We need a slide-in redundant AC power module for our 1U optical line terminal. Two sit side by side at the back and feed one 12 V bus. Operators want to pull either one while the other carries the whole terminal, by hand, with nothing to drop. Each must give 75 W (12 V within 5%, 6.25 A) round the clock from 100 to 240 V, 50/60 Hz, off a C13 cord, and must switch off at the module. I'd like 88% efficiency at 230 V. A faulty module must never put more than 16 V on the bus.

The terminal is fixed. Each bay opening is 115.8 x 39.8 mm, with M3 threads 126 mm apart at mid-height. Bays are 150 mm apart and the rear panel is 43.6 mm high. Inside, a floating 2 x 3 pole power plug at 4.2 mm pitch mates 111 mm behind the panel. Seen from the cord side it sits 35 mm left of the bay's centre and 15 mm above its floor. It can be 1.5 mm off and takes up to 40 N. The terminal's fans pull about 1 l/s across each bay, side to side, at up to 40 C. We ship with modules fitted, so nothing may stand more than 15 mm out from the panel, cord aside. Keep a module under 650 g so one person can still rack the terminal. The front should be dark grey to match.

It's indoor kit under IEC 62368-1: 6.4 mm creepage from mains to output, 0.1 ohm at most from earth pin to case, no finger on anything live. We'll build 4,000 a year and I want them under 30 euros each. We're a sheet-metal and circuit-board shop. No single tool over 3,000 euros, please, and one person has to be able to assemble it at a bench.

## Design

**1. One module, alone, on a hot day**

The sizing case is a module whose partner has just been pulled: 75 W, low mains, 40 C air. I estimate 10 W of converter loss and allow 13 W for low mains. At 40 C each l/s of air carries off about 1.13 W per kelvin, so 1 l/s warms by 13 / 1.13 = 11.5 K. I design for 15 K.

The second case is mating. The plug's 40 N goes through the case to two fixings 126 mm apart. It acts 35 mm off centre, so the nearer one takes up to 40 x 98 / 126 = 31 N. The third is a regulation fault, which must not reach the shared bus.

**2. Mains at the front, 12 V at the back**

The cord and the plug fix the two ends, so the board runs from mains to output with the transformer across the boundary. It is 106 x 91.5 mm, 1.6 mm FR4.

The inlet's earth tab reaches 27.5 mm behind the face. Lowered in from above, a plain rectangular board would have to start behind that, losing the two front corners that hold the mains plug and front screws. I notch it instead, 57 mm wide and 14.5 mm deep, and use the same gap for the earth stud.

**3. A flyback, and where the money goes**

A flyback needs one main magnetic part; a forward converter adds an output inductor. A plain Schottky rectifier would be cheaper, but it would lose 4 W and bring the total to 13 W, or 75 / 88 = 85%. Reaching 88% means total losses of 10 W. So the rectifier is synchronous: a MOSFET that carries about 8 A rms and, at 10 mohm when warm, loses 0.6 W. With its gate and driver I allow 1 W, and 13 - 4 + 1 = 10 W. What it adds to the cost has to be worked out.

Bus isolation goes the same way. A diode dropping 0.5 V at 6.25 A wastes 3.1 W, while a MOSFET should waste about 0.5 W, so a 5 x 6 mm MOSFET lies flat on the board, ahead of the output connector. The bulk capacitor and the control circuit, with the drivers of these two MOSFETs, aren't modelled. Nor are a second zener and optocoupler, which are to latch the controller off at about 14.3 V if those that regulate fail.

**4. Borrowing the terminal's air**

A 40 mm fan is taller than the bay. A 30 mm fan fits the height, but adds cost and a wearing part where air already flows. So there is no fan. Should the terminal's fans stop, the module would overheat, so a thermistor glued to the foot of the transistor's heat sink shuts the controller down. Its trip point has to be found by test with the fans stopped, yet a lone module at full load, 100 V and 40 C must not trip while they run. If both modules trip the terminal goes down.

- Each side has 25 upright slots, 2 x 20 mm, about 995 mm2 in all. At 1 l/s the air passes at 1 m/s.
- The slots start 15.5 mm above the underside, just over the tray's 15 mm sides.
- Both heat sinks have fins running side to side, along the air. They share one aluminium section, 26 mm high and 16 mm deep, so one die serves both.
- The rectifier's 58 mm length has about 100 cm2 in air. At 10 W/m2K, 1 W gives 10 K. The length is there in case the driver stops: the current then takes the MOSFET's body diode, and 0.8 V at 6.25 A makes 5 W and 50 K. At low mains that is 13 - 1 + 5 = 17 W in all, which warms the air by 15 K and leaves nothing to spare, so that case has to be measured. The transistor's 28 mm length has about 50 cm2, and 2.5 W gives 50 K.

The top has 32 slots and the rear wall 19.

**5. Three folded sheets**

A moulded case breaks the tool limit and gives no earthed shield. A tray with the front folded from it saves a piece, but the whole tray would then go through the paint line with its earth contacts masked. A separate faceplate keeps paint to one small piece and lets the inlet be wired on the bench.

All three are 1 mm galvanised steel, about 330 g together. In 1.5 mm sheet the module would grow from about 580 g to 740 g, over the limit.

**6. Nothing proud in a tight bay**

The case is 115 x 39 mm, leaving 0.4 mm a side.

- Cover and tray each have a front lip stepped in by one sheet, so the faceplate's flanges lie flush over them.
- Cover and tray sides lap by 11.5 mm with 0.2 mm between.
- Six countersunk M3 screws hold the case. Their undercut heads sink 0.7 mm; a full M3 head is deeper than the sheet and would land on the nut.

**7. Keeping 325 V off the tray**

The transformer's core and the transistor's heat sink count as mains. The output pins stand 8 mm from the core on an extended rail, leaving 6.8 mm to their pads. Board copper keeps 8 mm between the two sides.

Below the board, the live heat sink's screw heads hang 2.6 mm above the earthed floor. A 0.5 mm flame-retardant polycarbonate film lines the floor there and both tray sides.

The inlet's earth goes to its own M4 stud in the tray. The faceplate's flanges stay bare zinc, so cover and faceplate bond through their joints.

**8. Fixings that are also the grip**

A handle with finger room needs about 25 mm, and only 15 mm is allowed. Loose screws get dropped. Two captive M3 thumbscrews both hold the module and draw it out. Released, a knob stands 13 mm from the panel and its screw tip is level with the ear's back. Nine turns move it 4.5 mm.

The 10.5 mm knobs at 126 mm set the faceplate's 137 mm width. Between neighbouring modules, 13.5 mm remains for fingers.

**9. Plugging in blind, onto a live bus**

The output connector's mouth has a funnel that takes 2 mm of offset each way. Ground contacts make first, 12 V 1 mm later, signals last. Its ears are screwed through the board into two tray standoffs, so the solder joints don't take the plug's push alone.

**Making**

- Cover: turret punched for its 101 slots, then folded.
- Tray: laser cut, as it has only ten holes, then folded.
- Faceplate: turret punched, folded, powder coated with flanges and holes masked.
- Film: cut on a steel-rule die, sides folded warm.
- Heat sinks: extruded, sawn, drilled, tapped.
- Board: etched, drilled and soldered in house.
- Bought: C14 inlet and rocker switch in one frame (one cut-out, one snap-in), thumbscrews, magnetics, power devices, thermistor, connectors, clinch hardware.

**Assembly**

1. Clinch standoffs, nuts and earth stud into the tray, and two nuts into the cover's lip.
2. Stick in the film; place the toothed washer.
3. Press the thumbscrews into the faceplate, snap in the inlet, solder its leads.
4. Screw the faceplate to the tray; fit the earth lug, washers and nut.
5. Build the board with its heat sinks, glue the thermistor to the transistor's with heat-conducting adhesive, solder it and test the board. Drop it in, drive five screws, plug in the mains leads.
6. Lower the cover 15 mm behind its place, slide it forward under the flange and over the connector, and drive four screws.
7. Test earth, insulation and output, and try the module in a gauge bay.

**Check against the brief**

- Bay fit: met at nominal size, 115 x 39 mm in 115.8 x 39.8 mm. Only 0.4 mm a side is left for folding errors, hence the gauge bay.
- Panel height and bay spacing: met, faceplate 40 x 137 mm against 43.6 and 150 mm.
- Stand-out: met, 13 of 15 mm with knobs released.
- Plug position: met at nominal size, 35 mm left, 15 mm up and 111 mm behind the panel.
- 1.5 mm offset: to be tested. The funnel takes 2 mm, and the offset with 0.4 mm of play in the bay already uses 1.9 mm. Play in the screw holes takes the last 0.1 mm, so folding errors call for a header with a wider funnel.
- 40 N mating: to be tested, including a pull on the knobs.
- C13 cord, switch, nothing to drop: met by the C14 inlet, its two-pole switch and the captive screws.
- Dark grey front: painted so, but the terminal's exact shade has to be asked for.
- Swap by hand: no tools needed, but the grip on the knobs is to be tested with that pull. The bus has to be measured as one module leaves the other with 75 W.
- 75 W, 12 V within 5%: to be tested from 100 to 240 V; estimated 11.77 to 12.16 V.
- 88% efficiency: to be tested. With 10 W of losses I estimate 75 / 85 = 88%, with only 0.2 W to spare, so it has to be measured at 230 V.
- 16 V fault limit: to be tested once the latch is in the model.
- Cooling at 40 C: to be tested. It depends wholly on the terminal's fans.
- Under 650 g: estimated 580 g, to be weighed.
- Creepage 6.4 mm: planned at 6.8 mm or more, to be checked on the board's copper.
- Earth 0.1 ohm, and the rest of IEC 62368-1: to be tested.
- Finger safety: met, 2 mm slots against a 12 mm test finger.
- 30 euros and the tool limit: not costed. Parts, labour and both dies have to be priced before release. The shared heat sink section, single inlet unit and a case that needs no press tools of its own serve them.
- One-person assembly: to be tried, and timed to see if it allows 4,000 a year.

Two more points stay open, and the buyer has yet to be asked about both. The bulk capacitor should carry full load for only about 7 ms at 100 V, so a longer dip relies on the other module having another feed. Its life at lowest mains and full load is estimated at 40,000 h, under five years.

Please don't release the module until the missing circuit is in the model and the synchronous rectifier, the thermistor and the latch have been tested.

design.py (build123d, millimetres) builds the pieces and their assembly, and ends with product, the parts list, where each made piece names the folder of its shop programs. Its other words: bodies: what moves as one, the first standing still; joins: how the copies of a body hold; joints: a tree, each at 0 in the pose drawn; holds_by: the pair that keeps a setting, or hand, or load; stops: copies that meet at the end of a range; cables: drawn only; order: each copy with the way it comes from, and how far; show: about six seconds of the product at work; hosted: borne by the machine named in part_of; part_of: the larger machine; yearly: how many are made in a year; spec: the ratings, loads, sizes and flows of such a product; tools: tool points with their payload.

FILE: design.py
"""Slide-in redundant AC power module for an optical line terminal: 100-240 V in, 12 V 6.25 A out."""
from math import cos, radians, sin, tan

from build123d import *


# Case
T, BEND_R, SEAM = 1, 1, 0.3  # sheet, inside radius, gap at the seams
CASE_W, CASE_D, CASE_H = 115, 112, 39
RELIEF = 1.5
LIP_IN, LIP_FRONT = 3, 2  # lip under the faceplate's flange: in from the sides and from the front
STEP_ANGLE = 12  # a shallow step down to the lip, with a relief slit at each end
SEAM_UP = 3.5  # where the cover's sides end; below it the tray stands one sheet back from flush
TRAY_SIDE, LAP_GAP = 15, 0.2  # the tray's sides lap inside the cover's and back them
SLOT_W, SLOT_PITCH, SLOT_R = 2, 4, 0.5
TOP_SLOTS = [(-44.5, 15), (-18, 34), (18, 34), (44.5, 15)]  # middle, length
TOP_BANDS, TOP_ROWS = (21, 93), 4  # first row of each band
WALL_SLOT_L, WALL_SLOT_DOWN = 20, 13.5  # upright slots: length, middle below the top
SIDE_SLOT_Y, SIDE_SLOTS = 11, 25
REAR_SLOT_X, REAR_SLOTS = -50, 19
TOP_SCREW_X, FRONT_SCREW_Y = 49.5, 7.5
BOTTOM_SCREW_X = 48
SIDE_SCREW_Y, SIDE_SCREW_UP = 104.5, 10
M3, M3_CLEAR, CLINCH_HOLE = 3, 3.2, 4.2
CSK_D, CSK_HOLE = 5.4, 4  # for thin, undercut M3 heads: a full ISO head would land on the nut

# Faceplate
FACE_W, FACE_H, CORNER_R = 137, 40, 2
FACE_R = 0.8  # inside radius; the reliefs reach to the start of the bend
FLANGE_W, FLANGE_D = 114, 13
THUMB_X, FERRULE_HOLE = 63, 5.6
INLET_X, CUTOUT_W, CUTOUT_H = 1, 47, 21.5  # cut-out

# Inlet with switch
FRAME_W, FRAME_H, FRAME_T = 49, 24, 3
INLET_BACK, INLET_TAB, EARTH_TAB = 19, 7, 8.5  # body and solder tabs
SNAP_GRIP = 1.2  # takes the faceplate with its two coats of powder
C14_X, C14_W, C14_H, C14_DEEP = 8.7, 24.5, 16.5, 17  # IEC 60320 C14
C14_PINS = [(C14_X - 7, -2), (C14_X + 7, -2), (C14_X, 2)]  # live, neutral, earth
PIN_L, EARTH_PIN_L = 12, 15  # earth makes first
SWITCH_X, BEZEL_W, BEZEL_H = -14.4, 15, 21
SWITCH_TABS = [(SWITCH_X + x, y) for y in (4, -4) for x in (-3.5, 3.5)]
ROCKER_W, ROCKER_R, ROCKER_TILT = 11, 8.5, 15
GAP = 0.2  # in the cut-out and round the rocker

# Captive thumbscrew, M3 x 0.5 into the terminal's panel
KNOB_D, KNOB_FOOT, KNOB_TOP, KNOB_RIBS = 10.5, 5, 12, 36
FERRULE_D, FERRULE_H = 6.4, 6
THUMB_STROKE, M3_PITCH = 4.5, 0.5

# Inside
BOARD_W, BOARD_FRONT, BOARD_REAR, BOARD_T = 106, 18.5, 110, 1.6
NOTCH_LEFT, NOTCH_RIGHT, NOTCH_REAR = -26, 31, 33  # room for the inlet and the earth stud
STANDOFF_H, POST_X, POST_FRONT, POST_REAR = 6, 48, 24, 104
STUD_D, STUD_AT = 4, (24, 25)  # beside the inlet's tabs, where a socket reaches its nut
FILM_T, FILM_HOLE, FILM_REAR = 0.5, 5, 99
WASHER_T, SPRING_WASHER_T, LUG_T, LUG_BARREL, LUG_L = 0.8, 0.9, 0.75, 3.3, 17
HS_H, HS_DEEP, HS_WALL, FIN_T, FIN_PITCH, FINS = 26, 16, 4, 1.5, 5.5, 4
HS_FOOT, HS_SCREW_Y, DEVICE_UP, DEVICE_TAB = 4.5, 10, 17, 2.7
SEMS_L, WASHERS_T = 8, 1.3  # a screw with a plain washer of 0.5 and a spring washer of 0.8
PRIMARY_AT, PRIMARY_L, PRIMARY_FEET, PRIMARY_DEVICE = (37, 49), 28, (-8, 8), -8
SECONDARY_AT, SECONDARY_L, SECONDARY_FEET, SECONDARY_DEVICE = (14, 94), 58, (-22, 22), 12
TRANSFORMER_AT, CHOKE_AT, MAINS_AT, OUTPUT_AT = (21, 67), (-38.6, 61), (-35, 23), (-35, 97)
BUS_MOSFET_AT = (-12, 88)
THERMISTOR_PINS, THERMISTOR_HOLE, THERMISTOR_T = [(0, -1.27), (0, 1.27)], 0.8, 2.5
THERMISTOR_AT = (PRIMARY_AT[0] - (PRIMARY_L + THERMISTOR_T) / 2, 40)  # against the end of the heat sink's foot
RECTIFIER_PINS = [(-2.54, -2.7), (0, -2.7), (2.54, -2.7)]  # TO-220
FET_PINS = [(-2.54, -2.7), (0, -6.7), (2.54, -2.7)]  # drain lead cranked forward for creepage
CORE_W, CORE_D, CORE_H = 32, 22, 20.5  # PQ32/20; the core counts as mains side
MAINS_ROW, OUTPUT_ROW = -15, 19  # the bobbin's longer rail keeps the output's pins 8 from the core
TRANSFORMER_PINS = [(x, MAINS_ROW) for x in (-12.5, -2.5, 7.5, 12.5)] + [(x, OUTPUT_ROW) for x in (-12.5, -7.5, 2.5, 7.5)]
CHOKE_PINS = [(x, y) for x in (-7.5, 7.5) for y in (-3.2, 3.2)]
MAINS_PINS, MAINS_H = [(-3.96, 0), (3.96, 0)], 16
OUTPUT_W, OUTPUT_H, OUTPUT_L = 18, 14, 15  # blind-mate header, 2 x 3 poles
POLE_PITCH, POLE_PIN, CAVITY, CAVITY_DEEP, CAVITY_MOUTH = 4.2, 1.14, 3.8, 13, 4.15
POLES = [(-POLE_PITCH, 5.5), (0, 4.5), (POLE_PITCH, 7)]  # column, and tips behind the mouth: ground makes first, then 12 V, signals last
OUTPUT_PINS = [(x, y) for y in (0, -5.5) for x, _ in POLES]
FUNNEL, FUNNEL_ANGLE = 2, 30  # what it takes up to each side
EAR_X, EAR_D, EAR_T = 13, 7, 2  # its ears are screwed through the board into two standoffs
LEAD_HOLE, POWER_HOLE, LEAD_L = 1.2, 1.8, 3

# Worked out
CASE_Z = (FACE_H - CASE_H) / 2
BOARD_Z = CASE_Z + STANDOFF_H
PARTS_Z = BOARD_Z + BOARD_T
BEND_OUT = BEND_R + T
STEP_TANGENT = (BEND_R + T / 2) * tan(radians(STEP_ANGLE / 2))
STEP_FOOT = FLANGE_D + STEP_TANGENT
STEP_HEAD = STEP_FOOT + T / tan(radians(STEP_ANGLE))
SLIT_END = STEP_HEAD + T / 2
WALL_Y = CASE_D - T - SEAM  # where the sides and the tray's floor end
COVER_END = CASE_D - BEND_OUT  # where the rear bend starts
TRAY_W = CASE_W - 2 * (T + LAP_GAP)
FILM_W, FILM_SIDE = TRAY_W - 2 * (T + LAP_GAP), TRAY_SIDE - T
FRONT_POSTS = [(x, POST_FRONT) for x in (-POST_X, POST_X)]
BOARD_POSTS = [*FRONT_POSTS, (POST_X, POST_REAR)]
EAR_POSTS = [(OUTPUT_AT[0] + x, POST_REAR) for x in (-EAR_X, EAR_X)]
POSTS = BOARD_POSTS + EAR_POSTS
WINDOW_W, WINDOW_H = OUTPUT_W + 1.2, OUTPUT_H + 1
WINDOW_DOWN = CASE_Z + CASE_H - PARTS_Z - OUTPUT_H / 2
PRIMARY = Pos(*PRIMARY_AT) * Rot(0, 0, 180)
SECONDARY = Pos(*SECONDARY_AT)
FET_PLACE, RECTIFIER_PLACE = PRIMARY * Pos(PRIMARY_DEVICE, 0), SECONDARY * Pos(SECONDARY_DEVICE, 0)
FOOT_PLACES = [sink * Pos(x, HS_SCREW_Y) for sink, feet in ((PRIMARY, PRIMARY_FEET), (SECONDARY, SECONDARY_FEET)) for x in feet]
TIGHT = 360 * THUMB_STROKE / M3_PITCH
UP = (Align.CENTER, Align.CENTER, Align.MIN)
DOWN = (Align.CENTER, Align.CENTER, Align.MAX)


def bent(*points, radius=BEND_R, sheet=T):
    """Section of a bent sheet, from the corners of its middle line."""
    with BuildSketch() as section:
        with BuildLine():
            FilletPolyline(*points, radius=radius + sheet / 2)
        trace(line_width=sheet)
    return section.sketch


def channel(width, side, sheet=T):
    """Section of a U, open side up, by its outside sizes."""
    x = (width - sheet) / 2
    return bent((-x, side), (-x, sheet / 2), (x, sheet / 2), (x, side), sheet=sheet)


def block(xs, ys, zs, mode=Mode.ADD):
    """A box between two values on each axis."""
    with Locations((sum(xs) / 2, sum(ys) / 2, sum(zs) / 2)):
        Box(abs(xs[1] - xs[0]), abs(ys[1] - ys[0]), abs(zs[1] - zs[0]), mode=mode)


def countersinks(*places):
    with Locations(*places):
        CounterSinkHole(CSK_HOLE / 2, CSK_D / 2, depth=T, counter_sink_angle=90)


def cross_recess(z, span=3.2, depth=1.6):
    with BuildPart() as recess:
        for plane in (Plane.XZ, Plane.YZ):
            with BuildSketch(plane):
                Polygon((-span / 2, z), (-0.4, z - depth), (0.4, z - depth), (span / 2, z), align=None)
            extrude(amount=0.4, both=True)
    return recess.part


def pan(width, side, screw_x):
    """What tray and cover share: a U, open side up, with a stepped lip in front."""
    half = width / 2
    with BuildPart() as u:
        with BuildSketch(Plane.XZ.offset(-T - SEAM)):
            add(channel(width, side))
        extrude(amount=T + SEAM - WALL_Y)
        block((-half, half), (0, FLANGE_D), (0, BEND_OUT), Mode.SUBTRACT)
        block((BEND_OUT - half, half - BEND_OUT), (0, SLIT_END), (0, T), Mode.SUBTRACT)
        with BuildSketch(Plane.YZ):
            add(bent((LIP_FRONT, 1.5 * T), (STEP_FOOT, 1.5 * T), (STEP_HEAD, T / 2), (SLIT_END, T / 2)))
        extrude(amount=half - LIP_IN, both=True)
        with Locations(*[(x, FRONT_SCREW_Y, T) for x in (-screw_x, screw_x)]):
            Hole(CLINCH_HOLE / 2, T)
    return u.part


def make_cover():
    """Lies on its back."""
    half = CASE_W / 2
    with BuildPart() as cover:
        add(pan(CASE_W, CASE_H - SEAM_UP, TOP_SCREW_X))
        block((-half, half), (COVER_END, CASE_D), (0, BEND_OUT), Mode.SUBTRACT)
        with BuildSketch(Plane.YZ):  # rear wall
            add(bent((COVER_END - T, T / 2), (CASE_D - T / 2, T / 2), (CASE_D - T / 2, CASE_H)))
        extrude(amount=half - BEND_OUT, both=True)
        block((-half, half), (CASE_D - T, CASE_D), (BEND_OUT, CASE_H))
        fillet(cover.edges().filter_by(Axis.Y).group_by(Axis.Z)[-1], CORNER_R)
        with BuildSketch():
            for x, length in TOP_SLOTS:
                with Locations(*[(x, y + row * SLOT_PITCH) for y in TOP_BANDS for row in range(TOP_ROWS)]):
                    RectangleRounded(length, SLOT_W, SLOT_R)
        extrude(amount=T, mode=Mode.SUBTRACT)
        with BuildSketch(Plane.YZ):
            with Locations(*[(SIDE_SLOT_Y + n * SLOT_PITCH, WALL_SLOT_DOWN) for n in range(SIDE_SLOTS)]):
                RectangleRounded(SLOT_W, WALL_SLOT_L, SLOT_R)
        extrude(amount=half, both=True, mode=Mode.SUBTRACT)
        with BuildSketch(Plane.XZ.offset(-CASE_D)):
            with Locations(*[(REAR_SLOT_X + n * SLOT_PITCH, WALL_SLOT_DOWN) for n in range(REAR_SLOTS)]):
                RectangleRounded(SLOT_W, WALL_SLOT_L, SLOT_R)
            with Locations((-OUTPUT_AT[0], WINDOW_DOWN)):
                Rectangle(WINDOW_W, WINDOW_H)  # for the output connector
        extrude(amount=T, mode=Mode.SUBTRACT)
        countersinks(*[Pos(s * half, SIDE_SCREW_Y, CASE_H - SIDE_SCREW_UP) * Rot(0, s * 90, 0) for s in (-1, 1)])
    return cover.part


def make_tray():
    with BuildPart() as tray:
        add(pan(TRAY_W, TRAY_SIDE, BOTTOM_SCREW_X))
        with Locations(*POSTS, Pos(0, SIDE_SCREW_Y, SIDE_SCREW_UP) * Rot(0, 90, 0)):
            Hole(CLINCH_HOLE / 2)
        with Locations(STUD_AT):
            Hole(STUD_D / 2, T)
    return tray.part


def make_faceplate():
    """Lies on its face."""
    edge = CASE_H / 2 - T / 2
    with BuildPart() as faceplate:
        with BuildSketch():
            RectangleRounded(FACE_W, FACE_H, CORNER_R)
            with GridLocations(0, FACE_H, 1, 2):  # bend reliefs
                Rectangle(FLANGE_W + 2 * RELIEF, FACE_H - CASE_H + 2 * (FACE_R + T), mode=Mode.SUBTRACT)
        extrude(amount=T)
        with BuildSketch(Plane.YZ):
            add(bent((-edge, FLANGE_D), (-edge, T / 2), (edge, T / 2), (edge, FLANGE_D), radius=FACE_R))
        extrude(amount=FLANGE_W / 2, both=True)
        with BuildSketch():
            with Locations((INLET_X, 0)):
                Rectangle(CUTOUT_W, CUTOUT_H)
            with GridLocations(2 * THUMB_X, 0, 2, 1):
                Circle(FERRULE_HOLE / 2)
        extrude(amount=T, mode=Mode.SUBTRACT)
        for s, screw_x in ((-1, TOP_SCREW_X), (1, BOTTOM_SCREW_X)):
            countersinks(*[Pos(x, s * CASE_H / 2, FRONT_SCREW_Y) * Rot(-s * 90, 0, 0) for x in (-screw_x, screw_x)])
    return faceplate.part


def notched(width, rear):
    """Outline of the board, and of the insulator in the flat."""
    with BuildSketch() as outline:
        with Locations((0, (BOARD_FRONT + rear) / 2)):
            Rectangle(width, rear - BOARD_FRONT)
        with Locations((NOTCH_LEFT, 0)):
            Rectangle(NOTCH_RIGHT - NOTCH_LEFT, NOTCH_REAR, align=Align.MIN, mode=Mode.SUBTRACT)
        fillet(outline.vertices(), 1)
    return outline.sketch


def make_board():
    with BuildPart() as board:
        with BuildSketch():
            add(notched(BOARD_W, BOARD_REAR))
            with Locations(*POSTS, *FOOT_PLACES):
                Circle(M3_CLEAR / 2, mode=Mode.SUBTRACT)
            for place, pins, hole in ((FET_PLACE, FET_PINS, LEAD_HOLE), (RECTIFIER_PLACE, RECTIFIER_PINS, LEAD_HOLE),
                                      (TRANSFORMER_AT, TRANSFORMER_PINS, LEAD_HOLE), (CHOKE_AT, CHOKE_PINS, LEAD_HOLE),
                                      (MAINS_AT, MAINS_PINS, POWER_HOLE), (OUTPUT_AT, OUTPUT_PINS, POWER_HOLE),
                                      (THERMISTOR_AT, THERMISTOR_PINS, THERMISTOR_HOLE)):
                with Locations(place), Locations(*pins):
                    Circle(hole / 2, mode=Mode.SUBTRACT)
        extrude(amount=BOARD_T)
    return board.part


def make_insulator():
    """Lines the tray's floor and both its sides."""
    with BuildPart() as film:
        with BuildSketch(Plane.XZ.offset(-BOARD_FRONT)):
            add(channel(FILM_W, FILM_SIDE, FILM_T))
        extrude(amount=BOARD_FRONT - FILM_REAR)
        with BuildSketch():
            add(notched(CASE_W, FILM_REAR))
            with Locations(*FRONT_POSTS):
                Circle(FILM_HOLE / 2, mode=Mode.SUBTRACT)
        extrude(amount=FILM_SIDE, mode=Mode.INTERSECT)
        fillet(film.edges().filter_by(Axis.X).group_by(Axis.Z)[-1], 1)
    return film.part


def sink_profile():
    """The device bears on the face at 0; the foot stands on the board."""
    with BuildSketch() as profile:
        Rectangle(HS_WALL, HS_H, align=Align.MIN)
        Rectangle(HS_DEEP, HS_FOOT, align=Align.MIN)
        with Locations((HS_DEEP / 2, DEVICE_UP)), GridLocations(0, FIN_PITCH, 1, FINS):
            Rectangle(HS_DEEP, FIN_T)
        fillet(profile.vertices(), 0.5)
    return profile.sketch


def heat_sink(length, feet, device):
    with BuildPart() as sink:
        with BuildSketch(Plane.YZ):
            add(sink_profile())
        extrude(amount=length / 2, both=True)
        with Locations(*[(x, HS_SCREW_Y) for x in feet]):
            Hole(M3 / 2, HS_FOOT)
        with Locations(Pos(device, 0, DEVICE_UP) * Rot(90, 0, 0)):
            Hole(M3 / 2, HS_WALL)
    return sink.part


def make_primary_heat_sink():
    return heat_sink(PRIMARY_L, PRIMARY_FEET, PRIMARY_DEVICE)


def make_secondary_heat_sink():
    return heat_sink(SECONDARY_L, SECONDARY_FEET, SECONDARY_DEVICE)


# Bought parts

def make_inlet():
    with BuildPart() as inlet:
        Box(FRAME_W, FRAME_H, FRAME_T, align=UP)
        fillet(inlet.edges().filter_by(Axis.Z) + inlet.edges().group_by(Axis.Z)[-1], 0.6)
        Box(CUTOUT_W - GAP, CUTOUT_H - GAP, INLET_BACK, align=DOWN)
        with BuildSketch(Plane.YZ):  # snaps behind the faceplate
            Polygon((CUTOUT_H / 2 - GAP, -SNAP_GRIP), (CUTOUT_H / 2 - GAP, -SNAP_GRIP - 6), (CUTOUT_H / 2 + 0.6, -SNAP_GRIP), align=None)
            mirror(about=Plane.YZ)
        extrude(amount=5, both=True)
        with BuildSketch(Plane.XY.offset(FRAME_T)) as mouth:
            with Locations((C14_X, 0)):
                Rectangle(C14_W, C14_H)
            chamfer(mouth.vertices().group_by(Axis.Y)[-1], 4.8)
            fillet(mouth.vertices().group_by(Axis.Y)[0], 2.5)
        extrude(amount=-C14_DEEP, mode=Mode.SUBTRACT)
        with Locations(*C14_PINS):
            Box(0.8, 4, INLET_BACK, align=DOWN, mode=Mode.SUBTRACT)
        with Locations(*[(x, y, -INLET_BACK) for x, y in SWITCH_TABS]):
            Box(0.8, 4, INLET_TAB, align=DOWN)
        with BuildSketch(Plane.XY.offset(FRAME_T)):  # seam round the switch's bezel
            with Locations((SWITCH_X, 0)):
                Rectangle(BEZEL_W + 0.6, BEZEL_H + 0.6)
                Rectangle(BEZEL_W, BEZEL_H, mode=Mode.SUBTRACT)
        extrude(amount=-1.5, mode=Mode.SUBTRACT)
        with BuildSketch(Plane.YZ.offset(SWITCH_X)):  # the rocker's well, whose floor stops it
            Circle(ROCKER_R + GAP)
            with Locations((0, -ROCKER_R * sin(radians(ROCKER_TILT)))):
                Rectangle(3 * ROCKER_R, 2 * ROCKER_R, align=(Align.CENTER, Align.MIN), mode=Mode.INTERSECT)
        extrude(amount=ROCKER_W / 2 + GAP, both=True, mode=Mode.SUBTRACT)
        with Locations(Pos(SWITCH_X, 0) * Rot(0, 90, 0)):
            Cylinder(1.05, ROCKER_W + 2.2, mode=Mode.SUBTRACT)
    return inlet.part


def make_inlet_pin(length, tab):
    """Stands on the floor of the recess; its tab passes out behind."""
    with BuildPart() as pin:
        Box(2, 4, length, align=UP)
        chamfer(pin.edges().group_by(Axis.Z)[-1], 0.5)
        Box(0.8, 4, FRAME_T + INLET_BACK + tab - C14_DEEP, align=DOWN)
    return pin.part


def make_rocker():
    valley = (FRAME_T + GAP) / cos(radians(ROCKER_TILT))
    peak = valley + ROCKER_R * tan(radians(ROCKER_TILT))
    with BuildPart() as rocker:
        with BuildSketch(Plane.YZ):
            Polygon((-ROCKER_R, 0), (ROCKER_R, 0), (ROCKER_R, peak), (0, valley), (-ROCKER_R, peak), align=None)
            Circle(ROCKER_R, mode=Mode.INTERSECT)
        extrude(amount=ROCKER_W / 2, both=True)
        Cylinder(1, ROCKER_W + 2, rotation=(0, 90, 0))
    return rocker.part


def make_ferrule():
    with BuildPart() as ferrule:
        Cylinder(FERRULE_HOLE / 2, T, align=DOWN)
        Cylinder(FERRULE_D / 2, FERRULE_H, align=UP)
        with Locations((0, 0, FERRULE_H)):
            Cylinder(FERRULE_D / 2 + 0.6, 0.5, align=DOWN)  # keeps the knob captive
        Hole(M3 / 2 + 0.1)
    return ferrule.part


def make_thumbscrew():
    """Released: the knob's lip lies against the ferrule's flange."""
    with BuildPart() as screw:
        with BuildSketch(Plane.XY.offset(KNOB_FOOT)):
            Circle(KNOB_D / 2)
            with PolarLocations(KNOB_D / 2, KNOB_RIBS):
                RegularPolygon(0.3, 4, mode=Mode.SUBTRACT)
        extrude(amount=KNOB_TOP - KNOB_FOOT - 0.4)
        with Locations((0, 0, KNOB_TOP)):
            Cone(KNOB_D / 2 - 0.35, KNOB_D / 2 - 0.5, 0.4, align=DOWN)
        with BuildSketch(Plane.XY.offset(KNOB_TOP)):  # seam round the screw's head
            Circle(3.1)
            Circle(2.9, mode=Mode.SUBTRACT)
        extrude(amount=-0.5, mode=Mode.SUBTRACT)
        Cylinder(FERRULE_D / 2 + 0.1, FERRULE_H, align=UP, mode=Mode.SUBTRACT)
        with Locations((0, 0, FERRULE_H + THUMB_STROKE)):
            Cylinder(FERRULE_D / 2 + 0.8, THUMB_STROKE + 0.5, align=DOWN, mode=Mode.SUBTRACT)
            Cylinder(M3 / 2, FERRULE_H + THUMB_STROKE + T, align=DOWN)
        chamfer(screw.edges().sort_by(Axis.Z)[0], 0.4)
        add(cross_recess(KNOB_TOP, span=3.8), mode=Mode.SUBTRACT)
        with Locations((0, 0, KNOB_TOP)):
            Box(6, 0.8, 0.5, align=DOWN, mode=Mode.SUBTRACT)  # slot for a flat blade
    return screw.part


def make_case_screw():
    with BuildPart() as screw:
        Cone(CSK_HOLE / 2, CSK_D / 2, (CSK_D - CSK_HOLE) / 2, align=DOWN)
        Cylinder(M3 / 2, 5, align=DOWN)
        add(cross_recess(0), mode=Mode.SUBTRACT)
    return screw.part


def make_pan_screw(length):
    with BuildPart() as screw:
        Cylinder(2.8, 2.4, align=UP)
        fillet(screw.edges().sort_by(Axis.Z)[-1], 1.2)
        Cylinder(M3 / 2, length, align=DOWN)
        add(cross_recess(2.4), mode=Mode.SUBTRACT)
    return screw.part

def make_sems_screw():
    """Its spring washer keeps the board, or a device on its greased heat sink, pressed as they settle."""
    with BuildPart() as screw:
        add(Pos(0, 0, WASHERS_T) * make_pan_screw(SEMS_L))
        Cylinder(3, WASHERS_T, align=UP)  # both captive washers, pressed flat
    return screw.part


def make_ring(outer, bore, height):
    with BuildPart() as ring:
        Cylinder(outer / 2, height, align=UP)
        Hole(bore / 2)
    return ring.part


def make_clinch_nut():
    with BuildPart() as nut:
        Cylinder(3.15, 1.5, align=UP)
        Cylinder(CLINCH_HOLE / 2, 0.9, align=DOWN)
        Hole(M3 / 2)
    return nut.part


def make_stud():  # its head lies flush in the sheet
    with BuildPart() as stud:
        Cylinder(STUD_D / 2, 10, align=UP)
        chamfer(stud.edges().sort_by(Axis.Z)[-1], 0.4)
    return stud.part


def make_nut():
    with BuildPart() as nut:
        with BuildSketch():
            RegularPolygon(3.5, 6, major_radius=False)
            Circle(STUD_D / 2, mode=Mode.SUBTRACT)
        extrude(amount=3.2)
    return nut.part


def make_lug():
    with BuildPart() as lug:
        with BuildSketch():
            Circle(4)
            Rectangle(8, 2.8, align=(Align.MIN, Align.CENTER))
            Circle(2.15, mode=Mode.SUBTRACT)
        extrude(amount=LUG_T)
        with BuildSketch(Plane.YZ.offset(LUG_L)):
            with Locations((0, LUG_BARREL / 2)):
                Circle(LUG_BARREL / 2 + 0.5)
        extrude(amount=-10)
    return lug.part

def make_power_device(pins):
    """Insulated TO-220 case, its back at y = 0."""
    foot = DEVICE_UP - 12.6
    with BuildPart() as device:
        block((-5.1, 5.1), (-DEVICE_TAB, 0), (foot, foot + 15.9))
        block((-5.1, 5.1), (-4.7, 0), (foot, foot + 9.2))
        with Locations(Pos(0, 0, DEVICE_UP) * Rot(90, 0, 0)):
            Hole(M3_CLEAR / 2)
        for x, y in pins:
            block((x - 0.4, x + 0.4), (y - 0.25, y + 0.25), (-LEAD_L, foot))
            block((x - 0.4, x + 0.4), (y - 0.25, -DEVICE_TAB + 0.25), (foot - 0.5, foot))
    return device.part


def make_transformer():
    with BuildPart() as transformer:
        with Locations((0, 0, 2)):
            Box(CORE_W, CORE_D, CORE_H, align=UP)  # ferrite core, wrapped in tape
        with Locations((0, 0, 6.5)):
            Box(27.5, CORE_D, 11.5, align=UP, mode=Mode.SUBTRACT)
            Cylinder(13.3, 11.5, align=UP)  # windings
        for ys in ((MAINS_ROW - 2, -CORE_D / 2), (CORE_D / 2, OUTPUT_ROW + 2)):  # the bobbin's pin rails
            block((-15, 15), ys, (0, 6.5))
        with Locations(*TRANSFORMER_PINS):
            Cylinder(0.5, LEAD_L, align=DOWN)
    return transformer.part


def make_choke():
    with BuildPart() as choke:
        Box(19, 10, 3, align=UP)
        with Locations((0, 0, 11)):
            Torus(6, 3.5, rotation=(90, 0, 0))
        with Locations(*CHOKE_PINS):
            Cylinder(0.5, LEAD_L, align=DOWN)
    return choke.part


def make_thermistor():
    with BuildPart() as thermistor:
        Box(THERMISTOR_T, 4, 4, align=UP)
        fillet(thermistor.edges().filter_by(Axis.X).group_by(Axis.Z)[-1], 1)
        with Locations(*THERMISTOR_PINS):
            Cylinder(0.25, LEAD_L, align=DOWN)
    return thermistor.part


def make_bus_mosfet():
    with BuildPart() as mosfet:
        Box(5, 6, 1, align=UP)
    return mosfet.part


def make_mains_connector():
    with BuildPart() as connector:
        Box(11.8, 8.5, 3.2, align=UP)
        Box(11.8, 6.5, MAINS_H, align=UP)
        with Locations(*MAINS_PINS):
            Box(1.14, 1.14, LEAD_L, align=DOWN)
    return connector.part


def make_output_connector():
    mouth = Plane.XZ.offset(-OUTPUT_L).shift_origin((0, OUTPUT_L, OUTPUT_H / 2))
    slope, half = tan(radians(FUNNEL_ANGLE)), POLE_PIN / 2
    with BuildPart() as connector:
        block((-OUTPUT_W / 2, OUTPUT_W / 2), (1, OUTPUT_L), (0, OUTPUT_H))
        with BuildSketch(Pos(0, POST_REAR - OUTPUT_AT[1])):  # ears
            SlotCenterToCenter(2 * EAR_X, EAR_D)
            with GridLocations(2 * EAR_X, 0, 2, 1):
                Circle(M3_CLEAR / 2, mode=Mode.SUBTRACT)
        extrude(amount=EAR_T)
        with BuildSketch(mouth):  # the funnel that leads the terminal's plug down to the cavities
            Rectangle(2 * (POLE_PITCH + FUNNEL) + CAVITY_MOUTH, POLE_PITCH + 2 * FUNNEL + CAVITY_MOUTH)
        extrude(amount=FUNNEL / slope, taper=FUNNEL_ANGLE, mode=Mode.SUBTRACT)
        with BuildSketch(mouth.offset(FUNNEL / slope)), GridLocations(POLE_PITCH, POLE_PITCH, 3, 2):  # chamfers on their webs
            Rectangle(CAVITY_MOUTH, CAVITY_MOUTH)
        extrude(amount=1, taper=FUNNEL_ANGLE / 2, mode=Mode.SUBTRACT)
        with BuildSketch(mouth), GridLocations(POLE_PITCH, POLE_PITCH, 3, 2):
            Rectangle(CAVITY, CAVITY)
        extrude(amount=CAVITY_DEEP, mode=Mode.SUBTRACT)
        for (x, y), (_, tip) in zip(OUTPUT_PINS, 2 * POLES):
            z = (OUTPUT_H + (POLE_PITCH if y else -POLE_PITCH)) / 2
            block((x - half, x + half), (y - half, y + half), (-LEAD_L, z))
            block((x - half, x + half), (y - half, OUTPUT_L - tip), (z - half, z + half))
    return connector.part


FRONT = Pos(0, 0, FACE_H / 2) * Rot(90, 0, 0)  # z toward the user
INLET = FRONT * Pos(INLET_X, 0)
THUMBS = [FRONT * Pos(x, 0) for x in (-THUMB_X, THUMB_X)]
CASE_SCREWS = [*[Pos(s * TOP_SCREW_X, FRONT_SCREW_Y, CASE_Z + CASE_H) for s in (-1, 1)],
               *[Pos(s * BOTTOM_SCREW_X, FRONT_SCREW_Y, CASE_Z) * Rot(180, 0, 0) for s in (-1, 1)],
               *[Pos(s * CASE_W / 2, SIDE_SCREW_Y, CASE_Z + SIDE_SCREW_UP) * Rot(0, s * 90, 0) for s in (-1, 1)]]
CLINCH_NUTS = [place * Pos(0, 0, -2 * T - gap) * Rot(180, 0, 0) for place, gap in zip(CASE_SCREWS, (0, 0, 0, 0, LAP_GAP, LAP_GAP))]
ON_BOARD = Pos(0, 0, PARTS_Z)
EARTH = Pos(*STUD_AT, CASE_Z)
LUG = EARTH * Pos(0, 0, T + WASHER_T) * Rot(0, 0, 180)

if __name__ == "__main__":
    case_screw, sink_screw, sems_screw = make_case_screw(), make_pan_screw(6), make_sems_screw()
    ferrule, thumbscrew = make_ferrule(), make_thumbscrew()
    standoff, clinch_nut = make_ring(CLINCH_HOLE, M3, STANDOFF_H), make_clinch_nut()
    assembly = Compound(children=[
        Pos(0, 0, CASE_Z) * make_tray(),  # Tray-1
        Pos(0, 0, CASE_Z + CASE_H) * Rot(0, 180, 0) * make_cover(),  # Cover-1
        Pos(0, 0, FACE_H / 2) * Rot(-90, 0, 0) * make_faceplate(),  # Faceplate-1
        *[place * case_screw for place in CASE_SCREWS],  # Case screw
        *[place * clinch_nut for place in CLINCH_NUTS],  # Clinch nut
        INLET * make_inlet(),  # Inlet-1
        *[INLET * Pos(x, y, FRAME_T - C14_DEEP) * make_inlet_pin(PIN_L, INLET_TAB) for x, y in C14_PINS[:2]],  # Mains pin
        INLET * Pos(*C14_PINS[2], FRAME_T - C14_DEEP) * make_inlet_pin(EARTH_PIN_L, EARTH_TAB),  # Earth pin-1
        INLET * Pos(SWITCH_X, 0) * Rot(ROCKER_TILT, 0, 0) * make_rocker(),  # Switch rocker-1
        *[place * ferrule for place in THUMBS],  # Ferrule
        *[place * thumbscrew for place in THUMBS],  # Thumbscrew
        *[Pos(x, y, CASE_Z) * standoff for x, y in POSTS],  # Standoff
        EARTH * make_stud(),  # Earth stud-1
        EARTH * Pos(0, 0, T) * make_ring(8, 4.3, WASHER_T),  # Toothed washer-1
        LUG * make_lug(),  # Earth lug-1
        LUG * Pos(0, 0, LUG_T) * make_ring(9, 4.3, WASHER_T),  # Plain washer-1
        LUG * Pos(0, 0, LUG_T + WASHER_T) * make_ring(7.6, 4.1, SPRING_WASHER_T),  # Spring washer-1
        LUG * Pos(0, 0, LUG_T + WASHER_T + SPRING_WASHER_T) * make_nut(),  # Earth nut-1
        Pos(0, 0, CASE_Z + T) * make_insulator(),  # Insulator-1
        Pos(0, 0, BOARD_Z) * make_board(),  # Board-1
        *[ON_BOARD * Pos(x, y) * sems_screw for x, y in BOARD_POSTS],  # Board screw
        *[ON_BOARD * Pos(x, y, EAR_T) * sems_screw for x, y in EAR_POSTS],  # Board screw
        ON_BOARD * PRIMARY * make_primary_heat_sink(),  # Primary heat sink-1
        ON_BOARD * SECONDARY * make_secondary_heat_sink(),  # Secondary heat sink-1
        *[Pos(0, 0, BOARD_Z) * place * Rot(180, 0, 0) * sink_screw for place in FOOT_PLACES],  # Sink screw
        ON_BOARD * FET_PLACE * make_power_device(FET_PINS),  # Transistor-1
        ON_BOARD * RECTIFIER_PLACE * make_power_device(RECTIFIER_PINS),  # Rectifier-1
        *[ON_BOARD * place * Pos(0, -DEVICE_TAB, DEVICE_UP) * Rot(90, 0, 0) * sems_screw for place in (FET_PLACE, RECTIFIER_PLACE)],  # Device screw
        ON_BOARD * Pos(*TRANSFORMER_AT) * make_transformer(),  # Transformer-1
        ON_BOARD * Pos(*CHOKE_AT) * make_choke(),  # Choke-1
        ON_BOARD * Pos(*THERMISTOR_AT) * make_thermistor(),  # Thermistor-1
        ON_BOARD * Pos(*BUS_MOSFET_AT) * make_bus_mosfet(),  # Bus MOSFET-1
        ON_BOARD * Pos(*MAINS_AT) * make_mains_connector(),  # Mains connector-1
        ON_BOARD * Pos(*OUTPUT_AT) * make_output_connector(),  # Output connector-1
    ])


def copies(name, *numbers):
    return [f"{name}-{n}" for n in numbers]


def point(place, *xyz):
    return [round(v, 2) for v in (place * Pos(*xyz)).position]


def lead(finish, *stops):
    """A 0.75 mm2 wire through (point, direction) stops."""
    return {"d": 2.2, "finish": finish, "through": [["case", at, way] for at, way in stops]}


X, Y, Z, LEFT, OUT, UNDER = [1, 0, 0], [0, 1, 0], [0, 0, 1], [-1, 0, 0], [0, -1, 0], [0, 0, -1]
LIVE, NEUTRAL, LIVE_IN, NEUTRAL_IN, LIVE_OUT, NEUTRAL_OUT = [point(INLET, x, y, -INLET_BACK - INLET_TAB) for x, y in C14_PINS[:2] + SWITCH_TABS]
GROUND = point(INLET, *C14_PINS[2], -INLET_BACK - EARTH_TAB)
PLUG = [point(ON_BOARD * Pos(*MAINS_AT), x, y, MAINS_H) for x, y in MAINS_PINS]
INLET_UNIT = "IEC 60320 C14 inlet with two-pole rocker switch, 10 A 250 V, snap-in, 1.2 mm panel"
THUMB_UNIT = "self-clinching captive panel screw M3, spring-loaded, knurled knob"
SEMS = {"bought": "pan head cross screw M3x8 with captive spring and plain washers", "material": "steel", "finish": "zinc steel", "grams": 0.9,
        "threads": [{"male": True, "d": M3, "pitch": M3_PITCH, "from": [0, 0, 0], "to": [0, 0, WASHERS_T - SEMS_L]}]}

product = {
    "name": "Redundant AC power module, 12 V 75 W",
    "yearly": 4000,
    "part_of": "optical line terminal",
    "pieces": {
        "Tray": {"folder": "tray", "material": "galvanised steel DX51D", "finish": "zinc steel"},
        "Cover": {"folder": "cover", "material": "galvanised steel DX51D", "finish": "zinc steel"},
        "Faceplate": {"folder": "faceplate", "material": "galvanised steel DX51D", "finish": "#4a4b4d paint"},  # the flanges stay bare zinc for earth
        "Insulator": {"folder": "insulator", "material": "PC V0", "finish": "black plastic"},
        "Board": {"folder": "board", "material": "FR4", "finish": "green plastic"},
        "Primary heat sink": {"folder": "primary_heat_sink", "material": "aluminium 6063-T6", "finish": "aluminium"},
        "Secondary heat sink": {"folder": "secondary_heat_sink", "material": "aluminium 6063-T6", "finish": "aluminium"},
        "Inlet": {"bought": INLET_UNIT, "material": "PA6 V0", "finish": "black plastic", "grams": 20},
        "Mains pin": {"bought": INLET_UNIT, "material": "brass", "finish": "nickel", "grams": 1},
        "Earth pin": {"bought": INLET_UNIT, "material": "brass", "finish": "nickel", "grams": 1},
        "Switch rocker": {"bought": INLET_UNIT, "material": "PA6 V0", "finish": "black plastic", "grams": 1},
        "Ferrule": {"bought": THUMB_UNIT, "material": "stainless steel", "finish": "stainless steel", "grams": 1},
        "Thumbscrew": {"bought": THUMB_UNIT, "material": "stainless steel", "finish": "chrome", "grams": 2.5,
                       "threads": [{"male": True, "d": M3, "pitch": M3_PITCH, "from": [0, 0, -T], "to": [0, 0, THUMB_STROKE]}]},
        "Case screw": {"bought": "undercut countersunk cross screw M3x5", "material": "steel", "finish": "blackened steel", "grams": 0.3,
                       "threads": [{"male": True, "d": M3, "pitch": M3_PITCH, "from": [0, 0, -0.7], "to": [0, 0, -5]}]},
        "Board screw": SEMS,
        "Device screw": SEMS,
        "Sink screw": {"bought": "ISO7045 M3x6"},
        "Clinch nut": {"bought": "CLINCH M3"},
        "Standoff": {"bought": "STANDOFF M3x6"},
        "Earth stud": {"bought": "STUD M4x10"},
        "Earth nut": {"bought": "ISO4032 M4"},
        "Plain washer": {"bought": "ISO7089 M4"},
        "Spring washer": {"bought": "spring lock washer M4, DIN 127 B, 4.1 x 7.6 x 0.9", "material": "spring steel", "finish": "zinc steel", "grams": 0.2},
        "Toothed washer": {"bought": "toothed lock washer DIN 6798 A 4.3", "material": "steel", "finish": "zinc steel", "grams": 0.2},
        "Earth lug": {"bought": "crimp ring terminal M4, 0.5-1.5 mm2", "material": "copper, tinned", "finish": "tin", "grams": 0.7},
        "Transistor": {"bought": "MOSFET 650 V 12 A, TO-220F, 2.5 W", "material": "epoxy", "finish": "black plastic", "grams": 2},
        "Rectifier": {"bought": "synchronous rectifier MOSFET 150 V 7.5 mohm, TO-220F, 1 W with its driver", "material": "epoxy", "finish": "black plastic", "grams": 2},
        "Transformer": {"bought": "flyback transformer PQ32/20, 30:5:6 turns, 350 uH within 5%, 1% leakage, triple-insulated secondary on an extended rail, taped core, reinforced insulation, 2 W loss",
                        "material": "ferrite", "finish": "#d9c23a plastic", "grams": 62},
        "Choke": {"bought": "common-mode choke 2 x 10 mH, 2 A", "material": "ferrite", "finish": "copper", "grams": 10},
        "Thermistor": {"bought": "NTC thermistor 100 kohm, epoxy coated, radial leads at 2.54", "material": "epoxy", "finish": "black plastic", "grams": 0.2},
        "Bus MOSFET": {"bought": "MOSFET 40 V 8 mohm, 5 x 6 mm surface mount, 0.5 W", "material": "epoxy", "finish": "black plastic", "grams": 0.1},
        "Mains connector": {"bought": "wire-to-board header with crimp plug, 2 poles at 7.92, 250 V 7 A", "material": "PA6 V0", "finish": "white plastic", "grams": 2},
        "Output connector": {"bought": "right-angle blind-mate power header with screw ears, 2 x 3 poles at 4.2, 9 A a pole, three pin lengths",
                             "material": "PA6-GF30 V0", "finish": "white plastic", "grams": 5},  # its mate is the same series' floating panel plug, in the terminal
    },
    "bodies": {"case": ["Tray-1"], "rocker": ["Switch rocker-1"], "left screw": ["Thumbscrew-1"], "right screw": ["Thumbscrew-2"]},
    "joins": [  # standoffs, nuts, stud and ferrules are self-clinching: the sheet flows into their undercuts
        *[[copy, "Tray-1", "press"] for copy in [*copies("Standoff", 1, 2, 3, 4, 5), *copies("Clinch nut", 3, 4, 5, 6), "Earth stud-1"]],
        *[[copy, "Cover-1", "press"] for copy in copies("Clinch nut", 1, 2)],
        *[[copy, "Faceplate-1", "press"] for copy in copies("Ferrule", 1, 2)],
        ["Inlet-1", "Faceplate-1", "snap"],
        ["Insulator-1", "Tray-1", "glue"],  # its adhesive backing
        *[[f"{part}-1", "Board-1", "solder"] for part in ("Transistor", "Rectifier", "Transformer", "Choke", "Thermistor", "Bus MOSFET", "Mains connector", "Output connector")],
        ["Thermistor-1", "Primary heat sink-1", "glue"],  # heat-conducting adhesive
    ],
    "joints": [  # the rocker's over-centre spring and the thumbscrews' lifting springs lie inside the bought units
        {"name": "switch", "type": "hinge", "on": "case", "moves": "rocker", "at": point(INLET, SWITCH_X, 0, 0), "axis": LEFT,
         "range": [0, 2 * ROCKER_TILT], "holds_by": ["Switch rocker-1", "Inlet-1"]},
        *[{"name": side, "type": "screw", "on": "case", "moves": f"{side} screw", "at": point(place, 0, 0, 0), "axis": Y,
           "pitch": M3_PITCH, "range": [0, TIGHT], "hosted": True} for side, place in zip(("left", "right"), THUMBS)],
    ],
    "stops": [
        *[{"joint": "switch", "at": at, "between": ["Switch rocker-1", "Inlet-1"]} for at in (0, 2 * ROCKER_TILT)],
        *[{"joint": side, "at": at, "between": [f"Thumbscrew-{n}", f"Ferrule-{n}"]} for n, side in ((1, "left"), (2, "right")) for at in (0, TIGHT)],
    ],
    "cables": [  # soldered and sleeved at the inlet: live and neutral through the switch to the board, earth to its stud
        lead("brown plastic", (LIVE, Y), ([-7, 31, 21], LEFT), (LIVE_IN, OUT)),
        lead("blue plastic", (NEUTRAL, Y), ([4, 34, 27], LEFT), (NEUTRAL_IN, OUT)),
        lead("brown plastic", (LIVE_OUT, Y), ([-28, 30, 26], [-1, 0, 1]), ([-36, 26, 31], LEFT), (PLUG[0], UNDER)),
        lead("blue plastic", (NEUTRAL_OUT, Y), ([-20, 35, 22], [-1, 0, 1]), ([-27, 25, 32], [-1, -1, 0]), (PLUG[1], UNDER)),
        lead("#7fb52a plastic", (GROUND, Y), ([4, 30, 15], [-1, 0, -1]), ([-2, 26, 8], UNDER), (point(LUG, LUG_L, 0, LUG_BARREL / 2), X)),
    ],
    "order": [
        {"put": ["Tray-1"]},
        {"put": [*copies("Standoff", 1, 2, 3, 4, 5), "Earth stud-1"], "from": UNDER, "travel": 15},
        {"put": copies("Clinch nut", 3, 4), "from": Z, "travel": 10},
        {"put": ["Clinch nut-5"], "from": X, "travel": 10},
        {"put": ["Clinch nut-6"], "from": LEFT, "travel": 10},
        {"put": ["Insulator-1", "Toothed washer-1"], "from": Z, "travel": 20},
        {"group": "front", "steps": [
            {"put": ["Faceplate-1"]},
            {"put": ["Ferrule-1", "Thumbscrew-1"], "from": OUT, "travel": 15},
            {"put": ["Ferrule-2", "Thumbscrew-2"], "from": OUT, "travel": 15},
            {"put": ["Inlet-1", "Mains pin-1", "Mains pin-2", "Earth pin-1", "Switch rocker-1"], "from": OUT, "travel": 35}]},
        {"put": ["@front"], "from": OUT, "travel": 35},
        {"put": copies("Case screw", 3, 4), "from": UNDER, "travel": 15},
        {"put": ["Earth lug-1"], "path": [[0, 0, 9], [0, 10, 0], [0, 0, 30]]},
        *[{"put": [copy], "from": Z, "travel": 40} for copy in ("Plain washer-1", "Spring washer-1", "Earth nut-1")],
        {"group": "primary", "steps": [
            {"put": ["Primary heat sink-1"]},
            {"put": ["Transistor-1"], "from": Y, "travel": 15},
            {"put": ["Device screw-1"], "from": Y, "travel": 15}]},
        {"group": "secondary", "steps": [
            {"put": ["Secondary heat sink-1"]},
            {"put": ["Rectifier-1"], "from": OUT, "travel": 15},
            {"put": ["Device screw-2"], "from": OUT, "travel": 15}]},
        {"group": "converter", "steps": [
            {"put": ["Board-1"]},
            {"put": ["Bus MOSFET-1", "Transformer-1", "Choke-1", "Mains connector-1", "Output connector-1"], "from": Z, "travel": 15},
            {"put": ["@primary"], "from": Z, "travel": 35},
            {"put": ["@secondary"], "from": Z, "travel": 35},
            {"put": copies("Sink screw", 1, 2, 3, 4), "from": UNDER, "travel": 15},
            {"put": ["Thermistor-1"], "from": Z, "travel": 35}]},
        {"put": ["@converter"], "from": Z, "travel": 40},
        {"put": copies("Board screw", 1, 2, 3, 4, 5), "from": Z, "travel": 35},
        {"group": "lid", "steps": [{"put": ["Cover-1"]}, {"put": copies("Clinch nut", 1, 2), "from": UNDER, "travel": 10}]},
        {"put": ["@lid"], "path": [[0, 15, 0], [0, 0, 45]]},
        {"put": copies("Case screw", 1, 2), "from": Z, "travel": 15},
        {"put": ["Case screw-5"], "from": LEFT, "travel": 15},
        {"put": ["Case screw-6"], "from": X, "travel": 15},
    ],
    "show": [
        {"move": {"left": TIGHT, "right": TIGHT}, "seconds": 2.5},
        {"move": {"switch": 2 * ROCKER_TILT}, "seconds": 0.7},
        {"move": {"switch": 0}, "seconds": 0.7},
        {"move": {"left": 0, "right": 0}, "seconds": 2},
    ],
    "spec": {
        "size": [FACE_W, CASE_D + KNOB_TOP, FACE_H], "grams": 580, "volts": 230, "watts": 75, "ip": 20,  # it takes 100 to 240 V; the watts are its output
        "mates": [["Inlet-1", "C14"]],
        "swap": {"pull": OUT, "grip": "Thumbscrew-1", "release": "left", "tools": False, "undo": copies("Thumbscrew", 1, 2)},  # both screws release it, and both knobs are the grip
        "air": {"in": LEFT, "watts": 13, "rise": 15},  # the terminal's fans move it, from either side
        "live": {"Board-1": 325, "Primary heat sink-1": 325},  # the bus at 230 V; the drain peaks near 580 V, and the inlet's tabs carry mains
        "amps": {"Output connector-1": 6.25},
    },
}
